We make farm sprayers, and sell to growers and contractors whose plots are too small, steep or wet for a tractor. They ask for a battery-powered agricultural spraying drone that travels in a pickup.

1. Volume: 5,000 a year. Works cost: at most 3,000 US dollars with one battery.
2. Payload: 8 litres of spray, 8 kg.
3. Mass with battery and empty tank: 16.8 kg.
4. Our field chargers serve 14-cell lithium polymer packs, 51.8 V nominal. Mean draw with a full tank: at most 3.3 kW. One pack must give 6 minutes at full load.
5. Spray at least 1.6 L/min in total, at 4 bar, over a swath of at least 4 m from 1.5 m above the crop. The flow must stop at the nozzles when switched off.
6. It must take our stock flat-fan tips: 110 degrees, size 01 (0.45 L/min at 4 bar), 15 mm flange, 8 mm flats.
7. It takes off from a clear pad 2.2 m square. Packed for the road, it fits in 0.8 x 0.75 x 0.65 m.
8. One person packs and unpacks it, and changes tank and battery, by hand and without tools. Before take-off it must detect any rotor support that isn't locked.
9. It works in dust, sun, rain and spray chemicals, and is hosed down daily. The tank must drain and rinse out.
10. It follows the terrain, senses obstacles, holds its line by satellite to a few centimetres, and shows the pilot the view ahead and behind.
11. We have no composite lay-up, and our presses take no carbon-filled plastics.

## Design

**What has to be lifted**

16.8 kg plus 8 kg is 24.8 kg, or 61 N for each of four rotors. My mass estimate for the finished aircraft is higher: 18.4 kg empty, 26.4 kg loaded. I therefore size for 65 N each in hover, and 110 N at full thrust. The ratio is 440 N / 259 N = 1.7, which should let it climb and correct with a full tank. Whether a nearly empty pack still gives the voltage for full thrust has to be tested.

**Four rotors on a 2.2 m pad**

Four rotors of 838 mm, 1,000 mm apart along the aircraft and 1,128 mm across, sweep 2.2 m² and leave about 155 mm between front and rear tips, since they lean inward by 4 degrees. Six rotors in a regular ring that fills the whole pad, 100 mm apart, come to about 685 mm each and sweep no more. They would add two motors, controllers, hinges and latches. The cost aim decides for four. The price is that the aircraft can't fly on after losing a motor. So the flight controller keeps it below 6 m/s and 10 m above the ground, and stops the other three motors within 0.3 s. By then they may have added 330 N / 18.4 kg x 0.3 s = 5.4 m/s. At 11.4 m/s and 12.6 m up, it comes down within 25 m of where the motor failed, or 34 m down a 30 degree slope. A surveyed boundary keeps it 40 m clear of people, and on a slope nobody may stand below it, as it may roll on. The 0.3 s needs a test.

**Tank in the middle, battery behind it**

The spray is the only mass that changes in flight. The tank's centre lies 6 mm from the middle of the rotors, so the balance hardly moves as it empties. The pack sits 102 mm aft, with the electronics in the nose and tail.

Tank and pack drop into a well between two die-cast A380 frames, joined by two extruded beams of 18 x 52 mm. A single casting would be 510 mm long; the longer of my two is 198 mm and needs a much smaller die. The beams also carry the tank, the pack's guides and the cables. Sprung plungers hold each end of tank and pack, and stay open when pulled and turned.

**Arms that fold past each other**

Front and rear hinges are only about 410 mm apart along the body, while the arms are 500 and 470 mm long. With upright pins, the folded arms would meet. So the front pins lean 12 degrees, and those arms fold back and up; the rear pins lean 17 degrees, and those fold forward and down. The outer ends of the folded arms lie at about 470 and 230 mm above the ground.

At full thrust the joint carries 110 N x 0.5 m = 55 N m. It closes on a 42 mm square face, with the pin on one side and a hook latch on the other. Over half the face's height the pull is 55 / 0.021 = 2,600 N, about 1,300 N each; the pin's lean and the rotor's torque bring the latch to about 1,500 N. The hook pulls the joint shut, and a nylon keeper snaps over the lever's end as a second lock. A Hall switch in the keeper reads a magnet in the lever, so it reports only an arm that is both spread and latched. Disc springs press the hinge together with 2,000 N, and the friction of its washer and sleeve holds a folded arm with about 5 N m.

The arm is a bought carbon tube, 30 mm across with a 1.5 mm wall. At the socket's mouth it carries 110 N x 0.432 m = 47.5 N m, or 52 MPa on 912 mm³; the sections drilled for the root's screws and the latch sensor still need a load test. The same tube in aluminium would weigh about 180 g instead of 105 g. Hinge fork, arm root, motor mount and controller case are each one casting for all four corners: 20,000 a year from each die, with fork and root turned over for the other side.

**Rotors without gears**

At 65 N a rotor turns at about 2,920 rpm and needs 2.3 N m; at 110 N it is 3,800 rpm and 3.9 N m. A 100 x 10 mm outrunner gives 3.6 N m steadily and 6.2 N m at its peak. At 84 rpm/V, 3,800 rpm takes 45 V before losses. A smaller geared motor would add a gearbox to seal and service at each corner.

A steel shaft runs in two sealed 6001 bearings. Each controller lies in a finned case under its motor, in the downwash; in the fuselage it would need three long phase leads per arm. The blades pivot between two hub plates, so they fold along the tube. They are PA6-GF30, since carbon-filled plastic is ruled out.

**From tank to leaf**

Four tips at 4 bar pass 4 x 0.45 = 1.8 L/min. They hang under the rotors, which saves a boom that would have to fold too. With about 1,150 mm between left and right and a 110 degree fan, the swath from 1.5 m is at least 1.15 + 2 x 1.5 x tan 55° = 5.4 m; the nozzles' slight outward lean adds to it.

Two diaphragm pumps feed them, each from its own sump. Each displaces 0.92 ml a turn: at 1,220 rpm and 80 %, 0.9 L/min. The relief valve opens at 5 bar, which puts 308 N on the plunger and, with 0.8 mm of throw, 0.25 N m on a motor good for 0.3 N m at its peak. One pump with the same stroke would double both. A normally shut valve at each nozzle stops the flow.

The tank is rotomoulded HDPE: its offset filler neck would stretch a blown wall thin. The diaphragms, the gaskets of pumps and tips and the tank's grommets are FKM.

**Other pieces and processes**

Covers are moulded ASA for sun, with drafted walls 2 mm thick. Skid hoops are bent 6063 tube, and four crossed braces carry the radar under the middle. The main bought parts are the rotors' stators and magnets, pump motors, bearings, tubes, cells, converters, radars, cameras, avionics with satellite receiver, valves and flow meter.

**Cables and hoses across a fold**

The cable passes through the joint 30 mm from the pin. Folding by 120 degrees opens a gap of 2 x 30 x sin 60° = 52 mm, so the cable is a retractile cord inside the tube. The hose runs outside, with slack at the rear folds. Distribution and spray boards are potted, and the controllers lie behind gaskets.

**Assembly and service**

Frames and beams come first, then skids, pumps and boards. Each arm is built with its motor and pod on the bench, then pinned into its fork, latched and given its propeller. Hoses and covers follow, then tank and pack. Four screws under a pod release the controller's case, and four more its board. A blade comes out once both pivot screws of its rotor are undone and the top plate is off.

**Check against the brief**

- Volume: suits dies and moulds. Cost: not costed; four arms, shared castings and sawn beams serve it. Whether it stays within 3,000 dollars must be worked out before release.
- Payload, 8 litres: not assured. The tank holds that only when full to the neck's lip, with nothing over for the spread of a rotomoulded wall, so it must grow.
- Mass, 16.8 kg: missed; estimated at 18.4 kg. 1.6 kg must come out, first from the arms' castings, where each gram counts four times. By volume these weigh only about 3 kg in all, so the frames and the cells must get lighter too; how far each can go has to be worked out.
- 51.8 V pack: met, 14 cells of 9.5 Ah.
- Draw, 3.3 kW: missed by my estimate of 3.5 kW, and to be tested. The rotors take 4 x 715 = 2,860 W at the shafts and the rest about 100 W, so the drives would have to reach 89 %. At the intended mass, 81 % would do. With the 1.6 kg out, the drives of my estimate (84 %) draw 2,600 / 0.84 + 100 = 3.2 kW.
- 6 minutes: to be tested. At 3.5 kW they use 350 of the pack's 492 Wh.
- Flow: 1.8 L/min by calculation; pump efficiency to be tested. Shut-off at the nozzles: met.
- Swath: 5.4 m by geometry; to be tested in the downwash.
- Stock tips: met; the cap's 17.6 mm bore takes the 15 mm flange, and its 8.2 mm slot the 8 mm flats.
- Pad: met, about 1.96 x 1.83 m with rotors turning.
- Packed size: met, about 0.68 x 0.66 x 0.55 m.
- Work by hand: no step needs a tool. A plunger takes 8 to 18 N, a keeper about 10 N, and a hinge's friction 5 N m / 0.5 m = 10 N at the rotor, to which the arm's weight adds a few newtons on its way up. The latch lever's pull, and one person lifting 18.4 kg, need a trial.
- Detection of unlocked arms: a switch on each arm, 1.5 mm from its magnet and on within 3 mm; to be tested with the lever barely open.
- Dust, sun, rain, hosing down and chemicals: to be tested. The motors are open, so their windings are varnished and their bearings sealed. Some screw holes pass through the walls of pod and lamp; those screws go in with neutral silicone in the threads and under the heads, and again after service.
- Draining and rinsing: the floor falls to a sump at each end; residue to be tested.
- Terrain, obstacles, position and views: equipment fitted; performance to be tested.
- Shop limits: met; the carbon tubes are bought drilled.

One more weak spot: a dead short on the 12 V supply may reset cameras and radars before it clears. It could reset the flight controller too, so that has a converter of its own on the power board, 25 mm square and 20 g. That it flies on through such a short needs a bench test with the real converters.

**Open points, not yet in the model below**

- Lighter castings and cells: these hold up release, as mass and draw depend on them.
- A tank with room to spare above 8 litres.

design.py (build123d, millimetres) builds the pieces and their assembly, and ends with product, the parts list, where each made piece names the folder of its shop programs. Its other words: bodies: what moves as one, the first standing still; joins: how the copies of a body hold; joints: a tree, each at 0 in the pose drawn; stops: copies that meet at the end of a range; loops: pins that close a linkage; springs: their two ends; cables: drawn only; order: each copy with the way it comes from, and how far; show: about six seconds of the product at work; limbs: a latch, tab or flap that bends as part of its piece; carries: the load of its use; yearly: how many are made in a year; spec: the ratings, loads, sizes and flows of such a product; drives: what moves each axis; tools: tool points with their payload; balances: it walks, flies, swims or balances. Part 1 of 5:

FILE: design.py
"""Crop-spraying quadcopter, 8 litres, with folding arms. The nose points to -x, the left side is -y."""
import math
from collections import namedtuple
from functools import cache

from build123d import *


DRAFT, LAND, SINK = 1, 1.5, 0.5
SHUT_OFF, CORNER_R = 3.5, 1  # the lean of faces along which a mould's halves shut, and the inside corners of mouldings
CUT, KEEP = Mode.SUBTRACT, Mode.INTERSECT
PITCH = {3: 0.5, 4: 0.7, 5: 0.8}
CLEAR = {3: 3.4, 4: 4.5, 5: 5.5}
SIDES = (-1, 1)

# ---- Arms. An arm's frame has its origin where rotor axis and tube axis cross, and x outward.
ROTOR_X, ROTOR_Y = 500, 564
FRONT_Z, REAR_Z = 368, 356
FRONT_SWEEP, REAR_SWEEP = 57, 55
FRONT_REACH, REAR_REACH = 500, 470  # rotor axis to the joint face
ROTOR_LEAN = 4
FRONT_SKEW, FRONT_FOLD = 12, 119.6  # back and up, into the arm rests
REAR_SKEW, FOLD = 17, 123  # forward and down, to the hinge's stop
TUBE_D, TUBE_WALL, TUBE_END = 30, 1.5, 8
Arm = namedtuple("Arm", "name x y z heading reach roll rotor spin stow")
ARMS = [
    Arm("front left", -ROTOR_X, -ROTOR_Y, FRONT_Z, 180 + FRONT_SWEEP, FRONT_REACH, FRONT_SKEW, 42, -1, 14),
    Arm("front right", -ROTOR_X, ROTOR_Y, FRONT_Z, 180 - FRONT_SWEEP, FRONT_REACH, 180 - FRONT_SKEW, 112, 1, -14),
    Arm("rear left", ROTOR_X, -ROTOR_Y, REAR_Z, -REAR_SWEEP, REAR_REACH, 180 + REAR_SKEW, 108, 1, 0),
    Arm("rear right", ROTOR_X, ROTOR_Y, REAR_Z, REAR_SWEEP, REAR_REACH, -REAR_SKEW, -8, -1, 0),
]

# ---- Fold joint, from the joint face: x outward, the pin on +y, the latch on -y
KNUCKLE, FORK_LENGTH, FORK_FLOOR, FORK_SCREW = 21, 36, 4, 12.5
FORK_PEGS, FORK_PEG_D = [(0, s * 16) for s in SIDES], 4
FORK_CLIP_X = -22
PIN_Y, PIN_D, PIN_GRIP, PIN_THREAD, EAR_R = 30, 8, 47, (6, 11), 8.5
FORK_EAR, FORK_GAP, ROOT_EAR, ROOT_GAP = 21.5, 15, 12, 5.8  # half widths
BUSH_D, BUSH_PRESS, BUSH_BORE, BUSH_FLANGE_D, BUSH_FLANGE, BUSH_LENGTH = 10, 0.04, 8.02, 16, 1, ROOT_EAR  # the bushes meet, and carry the clamp
SLEEVE_PLAY, SLEEVE_FLANGE, SLEEVE_LENGTH = 0.04, 1.5, 8
# The locknut draws four disc springs (two nested pairs, 0.5 mm: half a turn) onto the thrust sleeve with 2000 N, and takes up wear.
# The friction washer (0.3 at r 6.3) and the sleeve (0.15 at r 4.2) then hold 5 N m: a folded arm stays to more than 45 degrees of tilt.
DISC_SPRING, DISC_FITTED, FRICTION_T, HINGE_WASHER = (8.2, 16, 0.9), 1, 2, (6.4, 12, 1.6)
ROOT_LENGTH, ROOT_FLOOR, ROOT_BOLT_X, ROOT_RIB, SOCKET_D = 68, 5, 45, 19.5, 30.2
CABLE_WAY, HORN_WAY, TRUNK_WAY = 20, 18, 24  # an XT60 plug, 17.5 over its corners, passes before the split grommets go in
ARM_CABLE, THIN_LEAD, THIN_LEAD_Y, BUNG_X, BUNG_LENGTH, BLANKING_D = 9, 2, 7, -72, 12, 2.5
LEVER_AT, CATCH_AT, LATCH_PIN, LATCH_EARS, HOOK_PLAY, HOOK_DRAW = (-14, -28), (14, -29), 5, (3.6, 8.8), 0.04, 1.2
LEVER_TAIL, LEVER_END, LEVER_BACK, LEVER_WALL, LEVER_HALF, LEVER_CHEEK, LEVER_OPEN = -30, 105, -44, 2.5, 14, 4.9, 22
SPRING_X, SPRING_D, SPRING_WIRE, SPRING_COILS, SPRING_FITTED, SPRING_FREE = -26, 7, 1.1, 10, 20.9, 24.5
KEEPER_X, KEEPER_T, KEEPER_RING, KEEPER_BARB, KEEPER_OPEN = LEVER_END + 0.6, 2.5, 17, 2.1, 5
SENSOR_X, SENSOR_D, SENSOR_LENGTH, MAGNET, MAGNET_SUNK = LEVER_END - 7, 8, 24, (6, 3), 0.5

# ---- Pod, lamp and nozzle stalk
POD_SEAM, POD_SHELF, POD_FLOOR, POD_WALL, MOTOR_SEAT, SEAT_WALL = 8, 1, -43, 2, 22, 3
POD_GASKET_T, SEAM_GAP, COLLAR_SEAT, COLLAR_X = 2, 1.6, 33, (-58, -52)
SADDLES_X, SADDLE_SCREW_Y, SADDLE_GAP, SADDLE_EAR, PEG_D = (-42, 0), 21, 0.5, 4.5, 5
POD_SCREWS = [(x, s * 47) for x in (-20, 22) for s in SIDES]
FINS_X = (-30, -10, -2.5, 5, 12.5, 31)
ESC_X, ESC_Z, ESC_SIZE, ESC_HOLES = -8, -36.5, (86, 52), [(x, s * 20.5) for x in (-37, 37) for s in SIDES]
BRIDGE_X, BRIDGE_PITCH = 9, 11  # on the board: the middle of the six transistors' tabs, and their rows
BOARD_T, BOARD_R, POTTING = 1.6, 6, (1.5, 3, 3.5)  # resin round, under and over a board
ANTENNA_X, LAMP_LEAD_Z, LEAD_WAY, LEAD_D, LEAD_Y, PHASE_D, PHASE_PITCH = 38, -25, 8, 4, 6.5, 3.6, 6.6
PAD_X, PAD_SIZE, PAD_SQUEEZE = ESC_X + BRIDGE_X, (24, 32, 2), 0.4  # under the transistors
LAMP_X0, LAMP_X1, LAMP_FLOOR, LENS_X, LENS_D, STRAP_X, STRAP_LENGTH, STRAP_SCREW_Y, STRAP_EAR = -178, -104, -38, -160, 16, -119, 30, 22, 2.5
LAMP_BOARD_SIZE, LAMP_BOARD_Z, LAMP_HOLES = (44, 26), -29, [(15, -7), (15, 7)]
LAMP_BOARD_X = LENS_X + 9
LAMP_MOUTH = 14.6  # half of the housing's opening, which the tube covers
CLIP_X, CLIP_DROP, HOSE_D = -290, 28, 8
STALK_END, STALK_SCREW_Y, STALK_FLANGE = -132, 18, 3
BARB_Y, SOLENOID_Z, VALVE_END, VALVE_NOSE_D, TIP_FLANGE, TIP_FLATS = 14, -160, -190, 18, 15, 8
FAN_TURN = (FRONT_SWEEP + REAR_SWEEP) / 2  # from the arm, so that the fan lies across the flight path
CAP_TURN, LUG_R, LUG_W, LUG_Z, STALK_KEY = 45, 11, 5, (4, 7), (1.2, 6.5, 1.5)

# ---- Motor, from its base face
MOTOR_D, RING_BORE, STATOR_D, STATOR_BORE, STATOR_Z, STACK = 107, 104, 100, 72, 10, 10
SLOTS, POLES = 36, 42
BEARING_BORE, BEARING_D, BEARING_W, BEARINGS_Z = 12, 28, 8, (2, 14)
CIRCLIP_Z, CIRCLIP_GROOVE, HUB_TOP = 22, (29.4, 1.3), 25  # DIN 472, bore 28
RING_Z, SPIGOT_Z, BELL_Z, BELL_TOP = 5.5, 21.5, 24, 29
BELL_WEB = [(20, 2.5, 0), (13, 3.5, 8), (8.2, 5.5, 2)]  # the web thickens toward the hub: radius, thickness and blend
MOTOR_SCREW_R, SHAFT_D, COLLAR_D, POST_D, RETAINER_T = 26, 12.01, 16, 10, 2
RETAINER_GAP = 0.6  # the shaft ends inside the lower bearing, so that the retainer clamps the inner rings

# ---- Propeller
PIVOT_R, PIVOT_D, PLATE_T, WASHER_T, EYE_D, EYE_T = 39, 8, 3, 1.5, 26, 8
HUB_SCREW, PIVOT_SPRING = (14, 20), 0.8
EYE_RIBS, EYE_RIB_W, CORING_R = (-48, -16, 16, 48), 2.4, 0.8  # ribs bridge the eye's coring toward the blade
BLADE_Z = BELL_TOP + PLATE_T + WASHER_T + EYE_T / 2
TOP_PLATE_Z = BLADE_Z + EYE_T / 2 + WASHER_T
BLADE_FOLD, BLADE_SWING = 90, 142  # back and forward, until the blade meets the bell
BLADE_NECK = 35  # from here inward the trailing edge grows as full as the leading one
# span from the pivot, leading edge y and z, chord, pitch angle, thickness
BLADE_ROWS = [(4, 12, 0, 24, 0, 5.8), (14, 12.5, 0, 26, 1, 5.8), (35, 14, 1.6, 34, 7, 5.6), (52, 16, 3.2, 45, 13, 5.2),
              (68, 19, 4, 64, 18, 4.6), (86, 21, 4.6, 73, 20, 4.4), (110, 21, 5, 72, 17, 4.4), (145, 20, 5.8, 66, 13.5, 4.2),
              (190, 18, 7.2, 58, 10.5, 3.8), (240, 15, 9.2, 50, 8.5, 3.4), (290, 12, 11.6, 42, 7, 3), (330, 9, 13.8, 35, 6, 2.6),
              (360, 5, 15.6, 27, 5.5, 2.2), (380, -5, 16.2, 13, 5, 1.8)]

# ---- Fuselage. Heights count from the deck, the underside of the frames.
DECK_Z = 329
FRAME_HALF, FRAME_WALL, FRAME_FLOOR, FRAME_PAD = 138, 2, 2.2, 6
NOSE_X, WELL_FRONT, WELL_REAR, HORN_X, TAIL_X = -268, -70, 148, 184, 242
FRONT_RIM = [(-320, 69), (-255, 69), (-195, 75), (-135, 81), (-95, 99), (0, 99)]
REAR_RIM, LEG_BOSS = 57, 13
FRONT_RIB_X, REAR_RIB_X, RIB_Y, RIB_TOP, RIB_T, GUSSET_Y = -173, 200, 60, 26, 2.4, 20.5
BEAM_X0, BEAM_X1, BEAM_Z, BEAM_H, BEAM_W, BEAM_WEB, BEAM_FLANGE = -120, 182, 28, 52, 18, 1.6, 4
BEAM_Y, BEAM_TOP = FRAME_HALF + BEAM_W / 2, BEAM_Z + BEAM_H / 2
BEAM_BREAK = 0.3  # on the sawn ends, inside and out, for hands and cables
BEAM_SCREWS_FRONT, BEAM_SCREWS_REAR, BEAM_SCREW_ROWS = (-110, -86), (159, 174), (-11, 16)
DOWEL_D, DOWEL_LENGTH, DOWEL_OUT, BEAM_DOWEL_ROWS = 5, 8, 2.5, (-17, 17)  # spring pins locate the beams and take their shear
RIVET_NUT_D, RIVET_NUT_DZ = 6, 11
COVER_WALL, POST_TOP, BOSS_TOP = 2, 45, 10
FRONT_POSTS = [(x, s * y) for x, y in ((-248, 62), (-98, 84)) for s in SIDES]
REAR_POSTS = [(x, s * y) for x, y in ((168, 86), (228, 80)) for s in SIDES]
# covers: half of the plan, and the crown's four control levels (inset, height at the well, height at the far end)
FRONT_PLAN = [(0, 146, 50), (-302, 146, 52)]
FRONT_LEVELS = [(0, 64, 64), (1, 112, 76), (4, 113, 92), (46, 114, 96)]
REAR_PLAN = [(278, 137, 32), (186, 178, 40), (90, 134, 32)]
REAR_LEVELS = [(0, -2, -2), (2, 90, 66), (3, 95, 71), (28, 96, 72)]
SKIRT_X = 264
TOWER_X, TOWER_Y, TOWER_STEP, TOWER_TOP, HELIX_LENGTH = -192, 105, 135, 166, 56
NOSE_FRONT, NOSE_DEPTH, NOSE_SCREWS = -302, 14, [(s * 55, 30) for s in SIDES]
FRONT_CAMERA_Z, REAR_CAMERA_Z, CAMERA_SCREWS, WINDOW = 44, 49, [(s * 13, -15) for s in SIDES], (22, 9)
BELLY_X0, BELLY_HALF, BELLY_DEPTHS = -232, 92, (56, 74)
TAIL_BOX, TAIL_BOX_DEPTHS, DRAINS = (150, 220, 90), (72, 68), [((204, 74), -84), ((204, 52), -79)]
TAIL_BOX_SCREWS = [(x, s * y) for x, y in ((226, 30), (201, 96)) for s in SIDES]
CONVERTER_X, CONVERTER_SCREW_Y, CONVERTER_LEAD = 184, 46, (184, -78)
BELLY_SCREWS = [(x, s * y) for x, y in ((-238, 30), (-130, 98)) for s in SIDES]
REST_X, REST_W, REST_T, REST_LEGS, REST_LEAN, REST_R, REST_Z = 84, 25, 4, (45, 69, 22), 30, 10, 9
REST_HOLES = [BEAM_Z + s * RIVET_NUT_DZ - REST_Z for s in SIDES]
SIDE_POST_X, SIDE_POST_W, SIDE_POST_T, SIDE_POST_LEGS, SIDE_POST_R = -75, 16, 3, (90, 9), 8
TEE_EYES, P_CLIP_X, HOSE_OUT, HOSE_Z = [(s * 13, 0) for s in SIDES], 68, 10, -7
HOSE_Y, HOSE_RUN_Z = BEAM_Y + HOSE_OUT, BEAM_Z - BEAM_H / 2 + HOSE_Z
TRUNK_X, TRUNK_Z, HORN_WAY_Y = -146, (BEAM_Z - 4.5, BEAM_Z + 2.5), BEAM_Y + 2  # the cables that run through the beams

# ---- Boards, pumps and meter
AVIONICS_X, AVIONICS_HOLES = -212, (22, 44)
SPRAY_X, SPRAY_SIZE, SPRAY_HOLES = -140, (56, 96), (23, 43)
POWER_X, POWER_SIZE, SOCKET_X = 192, (76, 136), 166
POWER_HOLES = [(32, 0), *((x, s * y) for x, y in ((-8, 32), (-32, 62), (32, 62)) for s in SIDES)]
SOCKET_POSTS, SOCKET_POST_HOLE, SOCKET_HALF, SOCKET_TOP, BLADES_Y = [(SOCKET_X, s * 35) for s in SIDES], 12, (8, 24), 60, (-14, 0, 14)
PUMP_X, PUMP_Y, PUMP_HALF, PUMP_BACK, PUMP_FACE, PUMP_FLANGE, PUMP_SEAT, PUMP_WALL = -200, 42, 24, -20, 29, 7, -9, 3
PUMP_EARS = [(8, s * 31) for s in SIDES]
THROW, PLUNGER_D, PLUNGER_GUIDE, CHAMBER_D, DIAPHRAGM_T, VALVE_PLATE_T, PORT_Y, HEAD_SCREW, PUMP_MOTOR_R = 0.8, 20, 28, 36, 2, 9, 9, 19, 17.5
METER_X, METER_SCREW_Y, SUCTION_X, SUCTION_D = -96, 57, -96, 12
# where the leads land on each board
ESC_LEADS = {"bus": (23, 21.1), "phases": (38, 0), "can": (26, -21.5), "latch": (16.5, -21.5), "lamp": (-39, -LEAD_Y), "valve": (-39, LEAD_Y)}
LAMP_LEADS = {"supply": (7, 0)}
POWER_LEADS = {"pack": (3, 0), "front": (-14, 50), "rear": (14, 50), "spray": (28, -26), "avionics": (28, 26), "camera": (21, 0),
               "converter": (14, -33), "converter feed": (2, -33)}
SPRAY_LEADS = {"supply": (6, -40), "pump": (-21, 26), "can": (6, 42), "meter": (20, 27), "radar": (20, 0), "level": (21, 13.5)}

# ---- Tank, 8 litres to the neck's lip: half of its outline across the aircraft (y, height over the deck, radius)
TANK_X, TANK_LENGTH, TANK_WALL, TANK_EDGE, TANK_FLOOR = -6, 124, 3, 10, -117
TANK_HALF, TANK_WAIST, TANK_LEDGE, TANK_SEAT, TANK_RIDGE, TANK_PAD_X = 136.5, 121.5, 39.5, BEAM_TOP + 2, 8, 42
# The floor falls from a ridge to a sump at each end; the catches enter the waist, behind the beams
TANK_OUTLINE = [(12, TANK_FLOOR + TANK_RIDGE, 30), (90, TANK_FLOOR, 30), (TANK_HALF, TANK_FLOOR, 12), (TANK_HALF, TANK_LEDGE, 11.5), (TANK_WAIST, TANK_LEDGE, 3),
                (TANK_WAIST, TANK_SEAT, 3), (160, TANK_SEAT, 11.5), (160, 103, 14)]
TANK_CROWN = [(67, 155, 12), (50, 140, 12), (-27, 140, 10), (-39, 159, 8), (-56, 159, 20)]  # it dips for the fingers
GRIP_Y, GRIP_Z, GRIP_D, GRIP_R = (-46, 66), (138, 178), 22, 20  # a hollow handle over the middle, which vents the far shoulder
NECK_Y, NECK_Z, NECK_LEAN, NECK_D, NECK_LENGTH, NECK_PITCH = -130, 171, 30, 90, 47.5, 6
THREAD_Z, THREAD_DEPTH, THREAD_CREST, THREAD_TURNS, THREAD_PLAY = -19.5, 1.8, 1.8, 1.5, 0.5
OUTLETS, OUTLET_HOLE = [(-36, -112), (24, 112)], 18
LEVEL_SENSORS = [(x, -y) for x, y in OUTLETS]  # one in each sump; with the outlets, the four feet on which the tank stands

# ---- Battery
BATTERY_X, BATTERY_HALF, BATTERY_FLOOR, BATTERY_SEAM, BATTERY_TOP = 102.5, (41, 89), -71, 67, 79
CELL, CELLS_A_STACK = (9.6, 82, 126), 7
LID_HALF, LID_SCREWS, CASE_FLANGE, HANDLE_Y, HANDLE_RISE = 104, (26, 95), 3, 62, 34
TONGUE, TONGUE_H, SEALANT = (1.3, 2.3), 2.5, 0.1  # the lap between case and lid: its faces from the lid's outline
GUIDE_PLAY, GUIDE_CHEEK, GUIDE_DEPTH, GUIDE_WALL, GUIDE_SCREW_X = 0.3, 3.2, 64, 2.5, 26
BUTTON_Y, MANAGER_H, CELL_PAD, CELL_PAD_Y = -78, 8, (50, 24, 16), 36

# ---- A sprung indexing plunger holds each end of the pack and of the tank down; pulled and turned, it stays open
CATCH_D, CATCH_PIN, CATCH_STROKE, CATCH_PLAY = 10, 6, 11, 0.3
BATTERY_CATCH_Z, BATTERY_CATCH_LENGTH = BATTERY_TOP + CATCH_PLAY + CATCH_PIN / 2, FRAME_HALF - LID_HALF - 2
TANK_CATCH_Z = TANK_LEDGE + CATCH_PLAY + CATCH_PIN / 2

# ---- Landing gear
SKID_D, SKID_WALL, SKID_Y, SKID_Z, SKID_HALF, SKID_R, SPLAY, RAKE = 20, 1.5, 212, 18, 235, 50, 16, 22.5
FOOT_X, FOOT_LENGTH, FOOT_BORE = 205, 54, 19.6
BRACE_D, BRACE_WALL, BRACE_Z, BRACE_START, BRACE_SHORT = 16, 1, 160, 30, 17
LEG_SHORT, LEG_BOLT, LEG_SOCKET, LEG_FLANGE, LEG_SCREW_R, LEG_FLAT, LEG_CORE = 6, 32, 48, 4, 21, 14, 17.4
TEE_BOLT_LEG, TEE_BOLT_BRACE, TEE_REACH, TEE_FLAT, NUT_TRAP = 20, 32, 42, 13.5, 2.5
HUB_BOLT, HUB_FLAT, HUB_D, HUB_DEPTH, HOOD_TOP = 56, 11.5, 88, 14, 49
RADAR_D, RADAR_BOTTOM, RADAR_SCREW_R, HOOD_LEAD_Z = 68, 49, 22, 32


# ======== Outlines and features

def sin(a):
    return math.sin(math.radians(a))


def cos(a):
    return math.cos(math.radians(a))


def tan(a):
    return math.tan(math.radians(a))


def circle_of(count, r, start=0):
    return [(r * cos(start + 360 * k / count), r * sin(start + 360 * k / count)) for k in range(count)]


def corners(x, y, about=0):
    return [(about + a * x, b * y) for a in SIDES for b in SIDES]


def oblong(x0, x1, y0, y1, r=0):
    return [(x0, y0, r), (x1, y0, r), (x1, y1, r), (x0, y1, r)]


def centred(half_x, half_y, r=0, at=(0, 0)):
    return oblong(at[0] - half_x, at[0] + half_x, at[1] - half_y, at[1] + half_y, r)


def mirrored(half):
    """A whole outline from its corners on +y, listed from +x to -x."""
    return [*half, *((p[0], -p[1], *p[2:]) for p in half[::-1])]


def inset(points, by):
    """The outline of corners (x, y, radius), moved inward."""
    spots = [Vector(p[0], p[1]) for p in points]
    hand = math.copysign(1, sum(spots[k - 1].cross(p).Z for k, p in enumerate(spots)))
    moved = []
    for k, p in enumerate(spots):
        a, b = (p - spots[k - 1]).normalized(), (spots[(k + 1) % len(spots)] - p).normalized()
        q = p + Vector(-a.Y - b.Y, a.X + b.X) * (hand * by / (1 + a.dot(b)))
        r = points[k][2] if len(points[k]) > 2 else 0
        moved.append((q.X, q.Y, r and max(r - by * math.copysign(1, hand * a.cross(b).Z), 0.3)))
    return moved


def sketch(points, z=0):
    """A face through corners (x, y, radius) at height z, which may be a slope: ((x, z), (x, z))."""
    (xa, za), (xb, zb) = z if isinstance(z, tuple) else ((0, z), (1, z))
    spots = [Vector(p[0], p[1], za + (zb - za) * (p[0] - xa) / (xb - xa)) for p in points]
    bends = []
    for k, p in enumerate(spots):
        r = points[k][2] if len(points[k]) > 2 else 0
        a, b = (spots[k - 1] - p).normalized(), (spots[(k + 1) % len(spots)] - p).normalized()
        half = a.get_angle(b) / 2
        bends.append((p + a * (r / tan(half)), p + (a + b).normalized() * (r / sin(half) - r), p + b * (r / tan(half))) if r else (p,))
    edges = []
    for k, bend in enumerate(bends):
        if (bend[0] - bends[k - 1][-1]).length > 1e-6:
            edges.append(Edge.make_line(bends[k - 1][-1], bend[0]))
        if len(bend) == 3:
            edges.append(Edge.make_three_point_arc(*bend))
    return Face(Wire(edges))


def prism(points, z0, z1, on=Plane.XY, mode=Mode.ADD):
    """An outline extruded straight."""
    return extrude(on * sketch(points, z0), z1 - z0, dir=on.z_dir, mode=mode)


def pad(points, z0, z1, on=Plane.XY, mode=Mode.ADD, draft=DRAFT):
    """An outline extruded with draft: full size at z0."""
    return loft([on * sketch(points, z0), on * sketch(inset(points, abs(z1 - z0) * tan(draft)), z1)], ruled=True, mode=mode)


def pocket(points, z0, z1, on=Plane.XY, draft=DRAFT, r=0.7):
    """A cored hollow from z0, rounded into its floor at z1."""
    core = pad(points, z0, z1, mode=Mode.PRIVATE, draft=draft).solid()
    return add(on * core.fillet(r, core.edges().filter_by_position(Axis.Z, z1 - 0.1, z1 + 0.1)), mode=CUT)


def inside_corners(shape):
    """The edges at which two faces meet in a sharp, hollow corner."""
    normals, edges = {}, ShapeList()
    for face in shape.faces():
        for edge in face.edges():
            normal = face.normal_at(edge @ 0.5)
            if normals.setdefault(edge, normal).cross(normal).dot(edge % 0.5) > sin(20):
                edges.append(edge)
    return edges


def turned(profile, at=((0, 0),), on=Plane.XY, mode=Mode.ADD):
    """A profile of (r, z, corner radius) revolved about z, at each place."""
    solid = Solid.revolve(Plane.XZ * sketch(profile), 360, Axis.Z)
    return add([on * (Pos(*p) * solid) for p in at], mode=mode)


def boss(d, z0, z1, at=((0, 0),), on=Plane.XY, mode=Mode.ADD, draft=DRAFT):
    """Round bosses or cored holes: d across at their tip z1, wider toward z0."""
    return turned([(0, z0), (d / 2 + abs(z1 - z0) * tan(draft), z0), (d / 2, z1), (0, z1)], at, on, mode)


def disc(d, z0, z1, at=((0, 0),), on=Plane.XY, mode=Mode.ADD):
    return boss(d, z0, z1, at, on, mode, draft=0)


def ring(bore, d, z0, z1, on=Plane.XY, mode=Mode.ADD):
    return turned(oblong(bore / 2, d / 2, z0, z1), on=on, mode=mode)


Bore = namedtuple("Bore", "at along d depth kind", defaults=["drill"])  # kind: drill, sink, ream or tap; depth at full diameter
UP, DOWN = (0, 0, 1), (0, 0, -1)


def bores(points, z, along, d, depth, kind="drill", on=Plane.XY):
    return [Bore(on.from_local_coords((*p, z)), on.from_local_coords(along) - on.origin, d, depth, kind) for p in points]


def drilled_size(hole):
    """Diameter and full-diameter depth of the drill that opens a hole."""
    if hole.kind == "tap":
        return hole.d - PITCH[hole.d], hole.depth + 2 * PITCH[hole.d]
    return (round(hole.d - 0.3, 1), hole.depth + 1) if hole.kind == "ream" else (hole.d, hole.depth)


def drill(holes):
    tools = []
    for hole in holes:
        d, depth = drilled_size(hole)
        mouth = [(d / 2 + SINK, 0), (d / 2, SINK)] if hole.kind == "sink" else [(hole.d / 2, 0)]
        step = [(d / 2, hole.depth), (d / 2, depth)] if d < hole.d else []
        profile = [(0, 0), *mouth, (hole.d / 2, hole.depth), *step, (0, depth + d / 2 / tan(59))]
        tools.append(Plane(hole.at, z_dir=hole.along) * Solid.revolve(Plane.XZ * sketch(profile), 360, Axis.Z))
    add(tools, mode=CUT)


def point(frame, *at):
    return (frame * Pos(*at)).position


def way(frame, *along):
    return point(frame, *along) - frame.position


# ======== Frames of reference

DECK = Pos(0, 0, DECK_Z)
LEAN = Plane(Rot(0, -ROTOR_LEAN, 0))
PODS = [Pos(a.x, a.y, a.z) * Rot(0, 0, a.heading) for a in ARMS]
STALKS = [pod * LEAN.location for pod in PODS]
MOTORS = [stalk * Pos(0, 0, MOTOR_SEAT) for stalk in STALKS]
ROTORS = [motor * Rot(0, 0, a.rotor) for motor, a in zip(MOTORS, ARMS)]
PIVOTS = [rotor * Rot(0, 0, turn) * Pos(PIVOT_R, 0, 0) for rotor in ROTORS for turn in (0, 180)]
HINGES = [pod * Pos(-a.reach, 0, 0) * Rot(a.roll, 0, 0) for pod, a in zip(PODS, ARMS)]
FORK_SEATS = [Plane(DECK.inverse() * hinge * Plane.YZ.offset(-FORK_LENGTH).location) for hinge in HINGES]
FLANKS = {s: Plane((0, s * FRAME_HALF, BEAM_Z), (1, 0, 0), (0, s, 0)) for s in SIDES}  # where the beams lie on the frames
NOSE = Plane((NOSE_X, 0, 0), (0, -1, 0), (-1, 0, 0))
CAMERAS = [Plane((NOSE_X, 0, FRONT_CAMERA_Z), (0, -1, 0), (-1, 0, 0)), Plane((TAIL_X, 0, REAR_CAMERA_Z), (0, 1, 0), (1, 0, 0))]
PUMPS = [DECK * Pos(PUMP_X, s * PUMP_Y, -PUMP_HALF) for s in SIDES]
PUMP_HEAD = Plane.YZ.offset(PUMP_FACE)
NECK = Pos(TANK_X, NECK_Y, NECK_Z) * Rot(NECK_LEAN, 0, 0)
BATTERY = DECK * Pos(BATTERY_X, 0, 0)

HOOPS = [Rot(0, 0, turn) * Pos(0, -SKID_Y, SKID_Z) * Rot(-SPLAY, 0, 0) for turn in (0, 180)]
KNEE = (SKID_HALF + SKID_R * cos(RAKE), SKID_R * (1 + sin(RAKE)))  # where a leg leaves its bend


def leg_run(z):
    """Length along a leg from its bend to the height z."""
    return ((z - SKID_Z) / cos(SPLAY) - KNEE[1]) / cos(RAKE)


def on_leg(end, run):
    return (end * (KNEE[0] - run * sin(RAKE)), 0, KNEE[1] + run * cos(RAKE))


LEGS = [(hoop, end) for hoop in HOOPS for end in SIDES]
LEG_WAYS = [way(hoop, -end * sin(RAKE), 0, cos(RAKE)) for hoop, end in LEGS]
LEG_LEAN = LEG_WAYS[0].get_angle(Vector(UP))
LEG_TOPS = [Plane(point(hoop, *on_leg(end, leg_run(DECK_Z))), Vector(UP) - up * up.Z, up).location for (hoop, end), up in zip(LEGS, LEG_WAYS)]
LEG_SEAT = Plane(Rot(0, LEG_LEAN, 0))  # the deck, seen from a leg socket
LEG_SCREWS = [(LEG_SCREW_R * cos(a), LEG_SCREW_R * sin(a)) for a in (120, 180, 240)]
LEG_DOWEL = circle_of(1, LEG_SCREW_R, 210)
CROSSING = Pos(0, 0, BRACE_Z)
BRACE_ENDS = [point(hoop, *on_leg(end, leg_run(BRACE_Z))) for hoop, end in LEGS]
BRACE_WAYS = [(p - CROSSING.position).normalized() for p in BRACE_ENDS]
BRACE_SPAN = (BRACE_ENDS[0] - CROSSING.position).length
TEES = [Plane(p, -out, up.cross(out)).location for p, out, up in zip(BRACE_ENDS, BRACE_WAYS, LEG_WAYS)]
TEE_ANGLE = LEG_WAYS[0].get_angle(-BRACE_WAYS[0])
TEE_BOLTS = [(TEE_BOLT_BRACE, 0), (TEE_BOLT_LEG * cos(TEE_ANGLE), TEE_BOLT_LEG * sin(TEE_ANGLE))]


# ======== Frames and beams

def facet_y(seat, x):
    return seat.origin.Y - (x - seat.origin.X) * seat.z_dir.X / seat.z_dir.Y


def facet_x(seat, y):
    return seat.origin.X - (y - seat.origin.Y) * seat.z_dir.Y / seat.z_dir.X


FRONT_FRAME = mirrored([(WELL_FRONT, FRAME_HALF), (facet_x(FORK_SEATS[1], FRAME_HALF), FRAME_HALF), (NOSE_X, facet_y(FORK_SEATS[1], NOSE_X))])
REAR_FRAME = mirrored([(TAIL_X, facet_y(FORK_SEATS[3], TAIL_X)), (HORN_X + 1, facet_y(FORK_SEATS[3], HORN_X + 1)), (HORN_X, FRAME_HALF), (WELL_REAR, FRAME_HALF)])
PUMP_SCREWS = [(PUMP_X + x, s * PUMP_Y + y) for s in SIDES for x, y in PUMP_EARS]
METER_SCREWS = [(METER_X, s * METER_SCREW_Y) for s in SIDES]
CONVERTER_SCREWS = [(CONVERTER_X, s * CONVERTER_SCREW_Y) for s in SIDES]
POWER_SCREWS = [(POWER_X + x, y) for x, y in POWER_HOLES]
FRONT_BOARD_SCREWS = corners(*AVIONICS_HOLES, AVIONICS_X) + corners(*SPRAY_HOLES, SPRAY_X)


def over_legs(points, end):
    """Where those points of the leg sockets' flanges lie on the front or rear frame."""
    spots = [point(top * LEG_SEAT.location, *p) for top in LEG_TOPS for p in points]
    return [(p.X, p.Y) for p in spots if p.X * end > 0]


def beam_screws(xs, side):
    return [(x, -side * dz) for x in xs for dz in BEAM_SCREW_ROWS]


def beam_dowels(xs):
    return [(sum(xs) / 2, dz) for dz in BEAM_DOWEL_ROWS]


def wall_pad(origin, outward, half, top):
    """A thickening inside a frame wall, for tapped holes."""
    on = Plane((origin[0], origin[1], 0), outward, UP)
    pad(oblong(-FRAME_PAD, -1.4, -half, half, 1), top, 1, on, draft=-DRAFT)


def rib(start, heading, length, tops):
    """A rib on a frame's floor, whose edge runs between two heights."""
    on = Plane((*start, 0), heading, UP)
    foot = lambda top: RIB_T / 2 + (top - 1) * tan(DRAFT)
    loft([on * (Plane.YZ * sketch([(-foot(top), 1), (foot(top), 1), (RIB_T / 2, top), (-RIB_T / 2, top)], x)) for x, top in zip((0, length), tops)], ruled=True)


def frame_tub(plan, top, seats, beam_xs, posts, end, margin):
    """What both frames have: walls, floor, pads for forks and beams, posts for the cover, bosses for the legs."""
    prism(plan, 0, top)
    pocket([(x, y, 2.8) for x, y, _ in inset(plan, FRAME_WALL)], top, FRAME_FLOOR)
    for seat in seats:
        wall_pad(tuple(seat.origin), seat.z_dir, 17 + margin, seat.origin.Z + 22)
    for s in SIDES:
        wall_pad((sum(beam_xs) / 2, s * FRAME_HALF), (0, s, 0), (beam_xs[1] - beam_xs[0]) / 2 + margin, BEAM_Z + BEAM_SCREW_ROWS[1] + 7)
    prism(plan, 0, top, mode=KEEP)
    boss(6.5, 1, POST_TOP, posts)
    boss(8, 1, LEG_BOSS, over_legs(LEG_SCREWS, end), draft=2)
    boss(8, 1, 4, over_legs(LEG_DOWEL, end), draft=2)


def frame_holes(seats, beam_xs, posts, end, camera):
    return [*(h for seat in seats for h in bores([(0, 0)], 0, DOWN, CABLE_WAY, 8, on=seat)),
            *(h for seat in seats for h in bores(corners(FORK_SCREW, FORK_SCREW), 0, DOWN, 4, 8.5, "tap", seat)),
            *(h for s in SIDES for h in bores(beam_screws(beam_xs, s), 0, DOWN, 5, 8.5, "tap", FLANKS[s])),
            *(h for seat in seats for h in bores(FORK_PEGS, 0, DOWN, FORK_PEG_D + 0.2, 8, "sink", seat)),
            *(h for s in SIDES for h in bores(beam_dowels(beam_xs), 0, DOWN, DOWEL_D, 8, "sink", FLANKS[s])),
            *bores(over_legs(LEG_DOWEL, end), 0, UP, DOWEL_D + 0.1, DOWEL_OUT + 2, "sink"),
            *bores(posts, POST_TOP, DOWN, 3, 7.5, "tap"), *bores(over_legs(LEG_SCREWS, end), 0, UP, 4, 9.2, "tap"),
            *bores(CAMERA_SCREWS, 0, DOWN, 3, 8, "tap", camera)]


@cache
def front_frame_casting():
    with BuildPart() as part:
        frame_tub(FRONT_FRAME, FRONT_RIM[-1][1], FORK_SEATS[:2], BEAM_SCREWS_FRONT, FRONT_POSTS, -1, 7)
        prism([*FRONT_RIM, (0, 120), (-320, 120)], -200, 200, Plane.XZ, CUT)
        wall_pad((NOSE_X, 0), (-1, 0, 0), 18, FRONT_CAMERA_Z - 9)
        for y, z in NOSE_SCREWS:
            wall_pad((NOSE_X, y), (-1, 0, 0), 5, z + 6)
        boss(7, 1, BOSS_TOP, FRONT_BOARD_SCREWS, draft=2)
        boss(7, 1, 7, PUMP_SCREWS + METER_SCREWS + BELLY_SCREWS, draft=2)
        for s, seat in zip(SIDES, FORK_SEATS):  # gussets lead each arm's 60 N m into the ribs
            inward = -seat.z_dir
            fore, aft = (seat.origin + inward * 1.5 + inward.cross(Vector(UP)) * (s * k * GUSSET_Y) for k in (1, -1))
            rib((NOSE_X + 1, s * RIB_Y), (1, 0, 0), FRONT_RIB_X - NOSE_X - 1, (RIB_TOP, RIB_TOP))
            for start, length in ((fore, (s * RIB_Y - fore.Y) / inward.Y), (aft, (FRONT_RIB_X - aft.X) / inward.X)):
                rib((start.X, start.Y), inward, length, (start.Z + 21, RIB_TOP))
            knee = aft + inward * length
            rib((FRONT_RIB_X, 0), (0, s, 0), abs(knee.Y), (RIB_TOP, RIB_TOP))
            boss(RIB_T + 0.6, 1, RIB_TOP + 1, [(knee.X, knee.Y)])
        for at, half in (((-136, -76), (24, 11)), ((-136, 76), (24, 11)), ((-92, 0), (12, 36))):
            pad(centred(*half, 6, at), FRAME_FLOOR, 0, mode=CUT, draft=3)  # cable ways to the belly
    return part.part


FRONT_FRAME_HOLES = [*(h for s in SIDES for h in bores([(TRUNK_X, 0)], 0, DOWN, TRUNK_WAY, 5, on=FLANKS[s])),
                     *bores([(0, 0)], 0, DOWN, 8, 4, on=CAMERAS[0]),
                     *frame_holes(FORK_SEATS[:2], BEAM_SCREWS_FRONT, FRONT_POSTS, -1, CAMERAS[0]),
                     *bores(NOSE_SCREWS, 0, DOWN, 3, 8, "tap", NOSE), *bores(FRONT_BOARD_SCREWS, BOSS_TOP, DOWN, 3, BOSS_TOP + 1, "tap"),
                     *bores(PUMP_SCREWS + METER_SCREWS + BELLY_SCREWS, 0, UP, 3, 8, "tap")]


def make_front_frame():
    with BuildPart() as part:
        add(front_frame_casting())
        drill(FRONT_FRAME_HOLES)
    return part.part


@cache
def rear_frame_casting():
    with BuildPart() as part:
        frame_tub(REAR_FRAME, REAR_RIM, FORK_SEATS[2:], BEAM_SCREWS_REAR, REAR_POSTS, 1, 10)
        wall_pad((TAIL_X, 0), (1, 0, 0), 18, REAR_CAMERA_Z - 9)
        for s in SIDES:  # a thick wall ties each fork to its beam
            facet = lambda dx, dy, r=0: (HORN_X + dx, facet_y(FORK_SEATS[3], HORN_X + dx) - dy, r)
            tie = [(HORN_X - 12, FRAME_HALF - 1.5), (HORN_X + 1.5, FRAME_HALF - 1.5), facet(2.4, 1.9), facet(18, 1.9), facet(15, 6.8), facet(5, 6.8, 3.5),
                   (HORN_X + 5, FRAME_HALF - 5, 5), (HORN_X - 12, FRAME_HALF - 5)]
            pad([(x, s * y, *r) for x, y, *r in tie], REAR_RIM, 1, draft=-DRAFT)
        boss(7, 1, BOSS_TOP, POWER_SCREWS, draft=2)
        boss(7, 1, 6.5, TAIL_BOX_SCREWS + CONVERTER_SCREWS, draft=2)
        boss(8, 1, POST_TOP, SOCKET_POSTS)
        boss(HORN_WAY, FRAME_FLOOR, 0, [CONVERTER_LEAD], mode=CUT, draft=3)
        pad(centred(1.3, FRAME_HALF + 15, at=(REAR_RIB_X, 0)), 1, 7, draft=2)  # rib between the forks
    return part.part


REAR_FRAME_HOLES = [*bores([(s * HORN_WAY_Y, BEAM_Z) for s in SIDES], HORN_X, UP, HORN_WAY, 5.8, on=Plane.YZ), *bores(SOCKET_POSTS, POST_TOP, DOWN, 4, 9, "tap"),
                    *bores([(0, 0)], 0, DOWN, 8, 4, on=CAMERAS[1]),
                    *frame_holes(FORK_SEATS[2:], BEAM_SCREWS_REAR, REAR_POSTS, 1, CAMERAS[1]),
                    *bores(POWER_SCREWS, BOSS_TOP, DOWN, 3, BOSS_TOP + 1, "tap"),
                    *bores(TAIL_BOX_SCREWS + CONVERTER_SCREWS, 0, UP, 3, 8, "tap")]


def make_rear_frame():
    with BuildPart() as part:
        add(rear_frame_casting())
        drill(REAR_FRAME_HOLES)
    return part.part


BEAM_SECTION = centred(BEAM_W / 2, BEAM_H / 2, 2)
BEAM_VOID = centred(BEAM_W / 2 - BEAM_WEB, BEAM_H / 2 - BEAM_FLANGE, 1)
GUIDE_SCREWS = corners(GUIDE_SCREW_X, RIVET_NUT_DZ)
OUTER_NUTS = [(x, s * RIVET_NUT_DZ) for x in (SIDE_POST_X, REST_X) for s in SIDES]


def tank_catch_at(side):
    return (TANK_X, side * (BEAM_Z - TANK_CATCH_Z))


def beam_holes(side):
    flank = Plane((0, -side * BEAM_W / 2, 0), (1, 0, 0), (0, side, 0))
    ends = beam_screws(BEAM_SCREWS_FRONT + BEAM_SCREWS_REAR, side)
    return [*bores(ends, BEAM_W, DOWN, 9.5, 3, "sink", flank), *bores(ends, 0, UP, CLEAR[5], 3, on=flank),
            *bores([(BATTERY_X + x, z) for x, z in GUIDE_SCREWS], 0, UP, RIVET_NUT_D, 3, "sink", flank),
            *bores(OUTER_NUTS, BEAM_W, DOWN, RIVET_NUT_D, 3, "sink", flank),
            *bores([*((METER_X + x, y) for x, y in TEE_EYES), (P_CLIP_X, 0)], -BEAM_H / 2, UP, 3, BEAM_FLANGE + 1.3, "tap"),
            *bores(beam_dowels(BEAM_SCREWS_FRONT) + beam_dowels(BEAM_SCREWS_REAR), 0, UP, DOWEL_D, 3, on=flank),
            *bores([tank_catch_at(side)], BEAM_W, DOWN, CATCH_D, BEAM_W + 1, "ream", flank)]


def side_beam(side):
    with BuildPart() as part:
        prism(BEAM_SECTION, BEAM_X0, BEAM_X1, Plane.YZ)
        prism(BEAM_VOID, BEAM_X0, BEAM_X1, Plane.YZ, CUT)
        chamfer(part.faces().filter_by(Axis.X).edges(), BEAM_BREAK)
        drill(beam_holes(side))
    return part.part


def make_left_beam():
    return side_beam(-1)


def make_right_beam():
    return side_beam(1)


def make_arm_rest():
    """A folded front arm leans on its strut, under the finger. x points outward."""
    foot, strut, finger = REST_LEGS
    lower, upper = REST_R * tan(REST_LEAN / 2), REST_R * tan(45 - REST_LEAN / 2)
    knee = Vector(0, foot + lower)
    top = knee + Vector(sin(REST_LEAN), cos(REST_LEAN)) * (lower + strut + upper)
    with BuildPart() as part:
        with BuildLine(Plane.XZ):
            FilletPolyline((0, 0), (0, knee.Y), (top.X, top.Y), (top.X + upper + finger, top.Y), radius=REST_R)
        with BuildSketch():
            Rectangle(REST_T, REST_W)
        sweep()
        disc(CLEAR[4], -REST_T, REST_T, [(0, run) for run in REST_HOLES], Plane.YZ, CUT)
    return part.part


def make_side_post():
    """An upright with a turned-out lip, which keeps a folded arm's blades off cover and tank. x points outward."""
    upright, lip = (leg + SIDE_POST_R for leg in SIDE_POST_LEGS)
    with BuildPart() as part:
        with BuildLine(Plane.XZ):
            FilletPolyline((0, 0), (0, upright), (lip, upright), radius=SIDE_POST_R)
        with BuildSketch():
            Rectangle(SIDE_POST_T, SIDE_POST_W)
        sweep()
        disc(CLEAR[4], -SIDE_POST_T, SIDE_POST_T, [(0, run) for run in REST_HOLES], Plane.YZ, CUT)
    return part.part


# ======== Covers

def crown(sections):
    """A loft from the first section to the last, which the sections between them steer as a Bezier curve's points do."""
    patches = []
    for edges in zip(*(section.outer_wire().order_edges() for section in sections)):
        bulges = [(e % 0).dot((e @ 1 - e @ 0).normalized()) for e in edges]
        net = [[e @ 0, e @ 0 + (e % 0) * ((e @ 1 - e @ 0).length / 2 / w), e @ 1] for e, w in zip(edges, bulges)]
        patches.append(Face.make_bezier_surface(net, [[1, w, 1] for w in bulges]))
    return Solid(Shell([sections[0], *patches, sections[-1]])).fix()


def canopy(plan, levels, well, wall=0):
    """The smooth body of a top cover, or with wall the room inside it. It ends in a drafted face at the well."""
    far = max((p[0] for p in plan), key=abs)
    out = math.copysign(1, far)
    sections = [sketch(inset(mirrored(plan), by + wall * inward), ((well, z_well - wall * down), (far, z_far - wall * down)))
                for (by, z_well, z_far), (inward, down) in zip(levels, ((1, 1), (1, 0.4), (0.6, 1), (0.3, 1)))]
    face = well + out * wall
    beyond = Plane.XZ.offset(-250) * sketch([(face - out, -10), (face + 3 * out, 150), (face - 200 * out, 150), (face - 200 * out, -10)])
    return crown(sections).cut(Solid.extrude(beyond, (0, -500, 0)))


def cover_room(plan, levels, well, posts):
    with BuildPart() as room:
        add(canopy(plan, levels, well, COVER_WALL))
        boss(11, 130, POST_TOP, posts, mode=CUT)
    return room.part


def screw_wells(posts):
    boss(7.5, 130, POST_TOP + COVER_WALL, posts, mode=CUT)
    disc(CLEAR[3], POST_TOP, POST_TOP + COVER_WALL, posts, mode=CUT)


FRONT_COVER_CUT = [*((x, z + 0.3) for x, z in FRONT_RIM), (0, 0), (-320, 0)]
TOWERS = [(TOWER_X, s * TOWER_Y) for s in SIDES]


def tower_profile(wall):
    """The stepped housing of a satellite antenna."""
    return [(0, 80), (29 - wall, 80), (25 - wall, TOWER_STEP - wall, 5 - wall), (18 - wall, TOWER_STEP + 3 - wall, 1 + wall),
            (16.5 - wall, TOWER_TOP - wall, 3 - wall), (0, TOWER_TOP - wall)]


def make_front_cover():
    skin = canopy(FRONT_PLAN, FRONT_LEVELS, WELL_FRONT)
    room = cover_room(FRONT_PLAN, FRONT_LEVELS, WELL_FRONT, FRONT_POSTS)
    with BuildPart() as part:
        add(skin)
        turned(tower_profile(0), TOWERS)
        add(room, mode=CUT)
        turned(tower_profile(COVER_WALL), TOWERS, mode=CUT)
        prism(FRONT_COVER_CUT, -200, 200, Plane.XZ, CUT)
        for post, top in zip(FRONT_POSTS, (75, 75, 103, 103)):
            boss(11, top, POST_TOP, [post])
        screw_wells(FRONT_POSTS)
        fillet(inside_corners(part.part).filter_by_position(Axis.X, TOWER_X - 30, WELL_FRONT), CORNER_R / 2)
    return part.part


BAY_Z, SOCKET_GASKET_T, SOCKET_SQUEEZE = REAR_RIM + 0.3, 3, 1
REAR_COVER_CUT = [(100, -30), (SKIRT_X + 4, -30), (SKIRT_X - 3, BAY_Z, 8), (100, BAY_Z)]
SOCKET_PLAN = centred(*SOCKET_HALF, 2)
SOCKET_FLANGE, SOCKET_WINDOW = inset(SOCKET_PLAN, -5), inset(centred(*SOCKET_HALF, 2, (SOCKET_X, 0)), -1.2)
PLUG_NOTCH = oblong(120, SOCKET_X + 18, -39, 39, 6)
CAMERA_SURROUND, SURROUND_DEPTH = [(-32, -14, 4), (32, -14, 4), (26, 11.5, 5), (-26, 11.5, 5)], 0.8


def make_rear_cover():
    """The pack's nose lies in a bay that drains forward; the socket stands through its floor, on a gasket."""
    skin = canopy(REAR_PLAN, REAR_LEVELS, WELL_REAR)
    with BuildPart() as room:
        add(cover_room(REAR_PLAN, REAR_LEVELS, WELL_REAR, REAR_POSTS))
        pad(inset(PLUG_NOTCH, -COVER_WALL), 110, 50, mode=CUT)
    with BuildPart() as surround:
        pad(CAMERA_SURROUND, 40, 26, CAMERAS[1], draft=2)
        add(Pos(-SURROUND_DEPTH, 0) * skin, mode=CUT)
    with BuildPart() as part:
        add(skin)
        add(room.part, mode=CUT)
        prism(REAR_COVER_CUT, -200, 200, Plane.XZ, CUT)
        boss(11, REAR_RIM + 5, POST_TOP, REAR_POSTS)
        screw_wells(REAR_POSTS)
        pad(PLUG_NOTCH, 110, BAY_Z + COVER_WALL, mode=CUT)
        fillet(inside_corners(part.part), CORNER_R / 2)
        add(surround.part, mode=CUT)
        pad(SOCKET_WINDOW, BAY_Z + COVER_WALL, BAY_Z, mode=CUT)
        pad(centred(*WINDOW, 4), 40, 28, CAMERAS[1], CUT, draft=2)
    return part.part


def make_socket_gasket():
    with BuildPart() as part:
        prism(SOCKET_FLANGE, 0, SOCKET_GASKET_T)
        prism(SOCKET_PLAN, 0, SOCKET_GASKET_T, mode=CUT)
    return part.part


def make_nose_panel():
    """Stands on the frame's nose wall: x across, y up, z forward."""
    front = NOSE_X - NOSE_FRONT
    face = [(-92, -12, 24), (92, -12, 24), (126, 24, 20), (122, 68, 6), (-122, 68, 6), (-126, 24, 20)]
    with BuildPart() as part:
        pad(face, front - NOSE_DEPTH, front - NOSE_DEPTH + LAND)
        pad(inset(face, LAND * tan(DRAFT)), front - NOSE_DEPTH + LAND, front, draft=8)
        fillet(part.edges().group_by(Axis.Z)[-1], 3)
        pocket(inset(face, COVER_WALL), front - NOSE_DEPTH, front - COVER_WALL, draft=8)
        boss(11, front - 1, 0, NOSE_SCREWS)
        boss(7.5, front, COVER_WALL, NOSE_SCREWS, mode=CUT)
        disc(CLEAR[3], 0, COVER_WALL, NOSE_SCREWS, mode=CUT)
        pad(centred(*WINDOW, 4, (0, FRONT_CAMERA_Z)), front, front - COVER_WALL, mode=CUT)
        for z in (0, 7, 14):
            pad(centred(34, 1.6, 1.2, (0, z)), front, front - COVER_WALL, mode=CUT)  # vents
    return part.part


BELLY_PLAN = [(BELLY_X0, -BELLY_HALF, 34), (WELL_FRONT - 1, -BELLY_HALF, 12), (WELL_FRONT - 1, BELLY_HALF, 12), (BELLY_X0, BELLY_HALF, 34)]
HOSE_NOTCH_HALF, HOSE_NOTCH_Z = 6.5, -PUMP_HALF - 7
HOSE_NOTCH = [(METER_X + s * (HOSE_NOTCH_HALF + (z - HOSE_NOTCH_Z) * tan(SHUT_OFF)), z, r) for s, z, r in ((-1, 1, 0), (-1, HOSE_NOTCH_Z, 6), (1, HOSE_NOTCH_Z, 6), (1, 1, 0))]
BELLY_WAY = (21.5, -55, -80)  # across, from and to

BELLY_WAYS = [(SUCTION_X, -PUMP_Y - PORT_Y), (SUCTION_X, 0), (SUCTION_X, PUMP_Y + PORT_Y)]


def belly_body(plan, depths, wall):
    floor = lambda lift: ((plan[0][0], lift - depths[0]), (plan[1][0], lift - depths[1]))
    levels = [(wall, 0), (wall + 2, floor(7 + 0.4 * wall)), (0.4 * wall + 8, floor(wall))]
    tub = Solid.make_loft([sketch(inset(plan, by), z).outer_wire() for by, z in levels], ruled=True)
    knees = [Plane(sketch(plan, z)) for _, z in levels[1:]]
    return tub.fillet(CORNER_R + COVER_WALL - wall, [e for e in tub.edges() for knee in knees if knee.contains(e @ 0.5, 0.01)])


def belly_tub(plan, depths, screws):
    add(belly_body(plan, depths, 0))
    for x, y in screws:
        outward = (0, y, 0) if abs(y) > plan[2][1] else (x, 0, 0)
        pad(oblong(-10, 7, -6.5, 6.5, 2), 0, -COVER_WALL, Plane((x, y, 0), outward, UP))
    add(belly_body(plan, depths, COVER_WALL), mode=CUT)
    disc(CLEAR[3], -COVER_WALL, 0, screws, mode=CUT)


def make_belly_cover():
    with BuildPart() as part:
        belly_tub(BELLY_PLAN, BELLY_DEPTHS, BELLY_SCREWS)
        fillet(inside_corners(part.part), CORNER_R)
        prism(HOSE_NOTCH, -120, 120, Plane.XZ, CUT)
        boss(*BELLY_WAY, BELLY_WAYS, mode=CUT, draft=SHUT_OFF)
    return part.part


TAIL_BOX_PLAN = oblong(*TAIL_BOX[:2], -TAIL_BOX[2], TAIL_BOX[2], 12)


def make_tail_box():
    with BuildPart() as part:
        belly_tub(TAIL_BOX_PLAN, TAIL_BOX_DEPTHS, TAIL_BOX_SCREWS)
        for at, z in DRAINS:  # a drain and a breather
            boss(12, -68, z, [at], draft=3)
            boss(8, -64, z + COVER_WALL, [at], mode=CUT, draft=3)
            disc(4, z, z + COVER_WALL, [at], mode=CUT)
        fillet(inside_corners(part.part).filter_by(lambda edge: edge.center().Z < 0.1 - COVER_WALL), CORNER_R)
    return part.part


# ======== Tank

def tank_body(wall):
    """The tank without its neck, or with wall the room in it; in the neck's frame."""
    outline = inset([*TANK_OUTLINE, *TANK_CROWN, *((-y, z, r) for y, z, r in TANK_OUTLINE[::-1])], wall)
    half = TANK_LENGTH / 2 - wall
    across = Plane(NECK.inverse() * Plane.YZ.offset(TANK_X).location)
    with BuildPart() as body:
        loft([across * sketch(inset(outline, abs(x) * tan(DRAFT)), x) for x in (-half, 0, half)], ruled=True)
        ends = body.edges().group_by(Axis.X)
        fillet(ends[0] + ends[-1], TANK_EDGE - wall)
    return body.part


def tank_grip(wall):
    """The handle, or with wall the room in it; in the neck's frame."""
    (y0, y1), (z0, z1) = GRIP_Y, GRIP_Z
    with BuildPart() as grip:
        with BuildLine(Plane.YZ.offset(TANK_X)):
            FilletPolyline((y0, z0), (y0, z1), (y1, z1), (y1, z0), radius=GRIP_R)
        with BuildSketch(Plane((TANK_X, y0, z0))):
            Circle(GRIP_D / 2 - wall)
        sweep()
    return NECK.inverse() * grip.part


def neck_profile(wall, top=0):
    r, root = NECK_D / 2 - wall, -NECK_LENGTH - 0.4 * wall
    return [(0, top), (r, top), (r, root + 4, 6 + wall), (r + 8, root - 4), (0, root - 4)]


def screw_thread(tip_r, tip, height, z, turns):
    """A 60 degree ridge or groove with a flat tip, which rises from the height z."""
    foot = tip / 2 + height * tan(30)
    section = Plane.XZ * sketch([(tip_r - height, z - foot), (tip_r, z - tip / 2), (tip_r, z + tip / 2), (tip_r - height, z + foot)])
    return Rot(0, 0, 20) * Solid.sweep(section, Edge.make_helix(NECK_PITCH, turns * NECK_PITCH, tip_r, (0, 0, z)), is_frenet=True)


def neck_thread():
    return screw_thread(NECK_D / 2 + THREAD_DEPTH, THREAD_CREST, THREAD_DEPTH + 0.5, THREAD_Z, THREAD_TURNS)


FLOOR_SEATS = [Pos(x, y, TANK_FLOOR + abs(x - TANK_X) * tan(DRAFT)) * Rot(0, math.copysign(DRAFT, TANK_X - x), 0) * Rot(0, 0, math.copysign(90, -y)) for x, y in OUTLETS + LEVEL_SENSORS]
OUTLET_SEATS, SENSOR_SEATS = FLOOR_SEATS[:2], FLOOR_SEATS[2:]
TANK_HOLES = [h for seat in FLOOR_SEATS for h in bores([(0, 0)], 0, UP, OUTLET_HOLE, 5, on=Plane(NECK.inverse() * seat))]


def make_tank():
    outside, inside = ([tank_body(wall), tank_grip(wall)] for wall in (0, TANK_WALL))
    with BuildPart() as part:
        add(outside)
        turned(neck_profile(0))
        add(neck_thread())
        add(inside, mode=CUT)
        turned(neck_profile(TANK_WALL), mode=CUT)
        drill(TANK_HOLES)
    return part.part


SIEVE_RIM, LID_GASKET_T, LID_SKIRT, LID_COLLAR, LID_CROWN, VENT_D = 1, 2, -35, -23, 11.6, 8
LID_THREAD_D, LID_GROOVE = NECK_D + 2 * (THREAD_DEPTH + THREAD_PLAY), 2.2
LID_MOUTH = THREAD_DEPTH + 0.3  # a chamfer past the thread's root, so that the first turn starts blunt
LID_RELIEF = (LID_THREAD_D + 0.2, 2 * NECK_PITCH)  # the thread's run-out
LID_GASKET = (NECK_D - 8, NECK_D + 2 * THREAD_PLAY)
SIEVE_Z = 0.7 * LID_GASKET_T  # a ring of closed-cell polyethylene foam lies on each side of the sieve's rim: 120 N, or 3 N m at the lid
LID_SEAT = 2 * SIEVE_Z + SIEVE_RIM


@cache
def tank_lid_moulding():
    """A collar for the thread, inside a ribbed skirt."""
    r = NECK_D / 2
    bore = r + THREAD_PLAY
    with BuildPart() as part:
        turned([(r + 8.8, LID_SKIRT), (r + 11, LID_SKIRT), (r + 10.2, LID_CROWN - 6, 4), (r - 16, LID_CROWN), (VENT_D / 2, LID_CROWN),
                (VENT_D / 2, LID_CROWN - 2.5), (r - 16.3, LID_CROWN - 2.5), (r - 5, LID_SEAT + 2.2), (r - 3.8, LID_SEAT), (bore - 0.2, LID_SEAT),
                (bore + 0.1, LID_COLLAR + LID_MOUTH), (bore + LID_MOUTH, LID_COLLAR), (bore + 3.3, LID_COLLAR), (bore + 3.6, LID_SEAT), (r + 7.8, LID_SEAT - 0.8, 1.2)])
        for k in range(8):
            pad(oblong(r + 9.5, r + 13, -1.3, 1.3, 1), LID_SKIRT, LID_CROWN - 14, Plane(Rot(0, 0, 45 * k)))  # grip ribs
    return part.part


def make_tank_lid():
    d, length = LID_RELIEF
    with BuildPart() as part:
        add(tank_lid_moulding())
        ring(NECK_D - 1, d, LID_SEAT - LID_GASKET_T - length, LID_SEAT - LID_GASKET_T, mode=CUT)
        for k in range(-1, 3):
            add(screw_thread(LID_THREAD_D / 2, LID_GROOVE, THREAD_DEPTH + 0.5, THREAD_Z + 0.45 + k * NECK_PITCH, 1), mode=CUT)
    return part.part


def make_lid_gasket():
    with BuildPart() as part:
        ring(*LID_GASKET, 0, LID_GASKET_T)
    return part.part


# ======== Battery

BATTERY_PLAN = centred(*BATTERY_HALF, 8)
BATTERY_NOSE = SOCKET_X - BATTERY_X
BATTERY_LID_PLAN = mirrored([(BATTERY_NOSE + 15, 36, 5), (BATTERY_HALF[0] + 0.3, 36, 1), (BATTERY_HALF[0] + 0.3, LID_HALF, 8), (-BATTERY_HALF[0] - 0.3, LID_HALF, 8)])


def battery_tongue(play):
    """It runs all round the case's rim, and is bedded in neutral silicone in the lid's rebate."""
    outer, inner = (pad(inset(BATTERY_LID_PLAN, by + s * play), BATTERY_SEAM, BATTERY_SEAM + TONGUE_H + play, mode=Mode.PRIVATE, draft=-s * DRAFT) for s, by in zip(SIDES, TONGUE))
    return outer.cut(inner)


def make_battery_case():
    with BuildPart() as part:
        pad(BATTERY_PLAN, BATTERY_SEAM - 1, BATTERY_FLOOR)
        fillet(part.edges().group_by(Axis.Z)[0], 3)
        prism(inset(BATTERY_LID_PLAN, -2 * CORNER_R), BATTERY_SEAM - CASE_FLANGE, BATTERY_SEAM)
        boss(6, BATTERY_SEAM - 1, BATTERY_SEAM - 10, corners(*LID_SCREWS))
        fillet(inside_corners(part.part), CORNER_R)
        pad(BATTERY_LID_PLAN, BATTERY_SEAM, BATTERY_FLOOR - 1, mode=KEEP)
        pad(inset(centred(*SOCKET_HALF, 2, (BATTERY_NOSE, 0)), -0.15), BATTERY_SEAM, BATTERY_SEAM - CASE_FLANGE, mode=CUT)  # the plug's seat
        pocket(inset(BATTERY_PLAN, COVER_WALL), BATTERY_SEAM, BATTERY_FLOOR + COVER_WALL)
        disc(2.3, BATTERY_SEAM - 8.5, BATTERY_SEAM, corners(*LID_SCREWS), mode=CUT)
        feet = corners(28, 76)
        boss(12, BATTERY_FLOOR, BATTERY_FLOOR - 12, feet, draft=5)
        boss(8, BATTERY_FLOOR + COVER_WALL, BATTERY_FLOOR - 10, feet, mode=CUT, draft=5)
        fillet(inside_corners(part.part).filter_by_position(Axis.Z, BATTERY_FLOOR - 12, 0), CORNER_R / 2)
        add(battery_tongue(0))
    return part.part
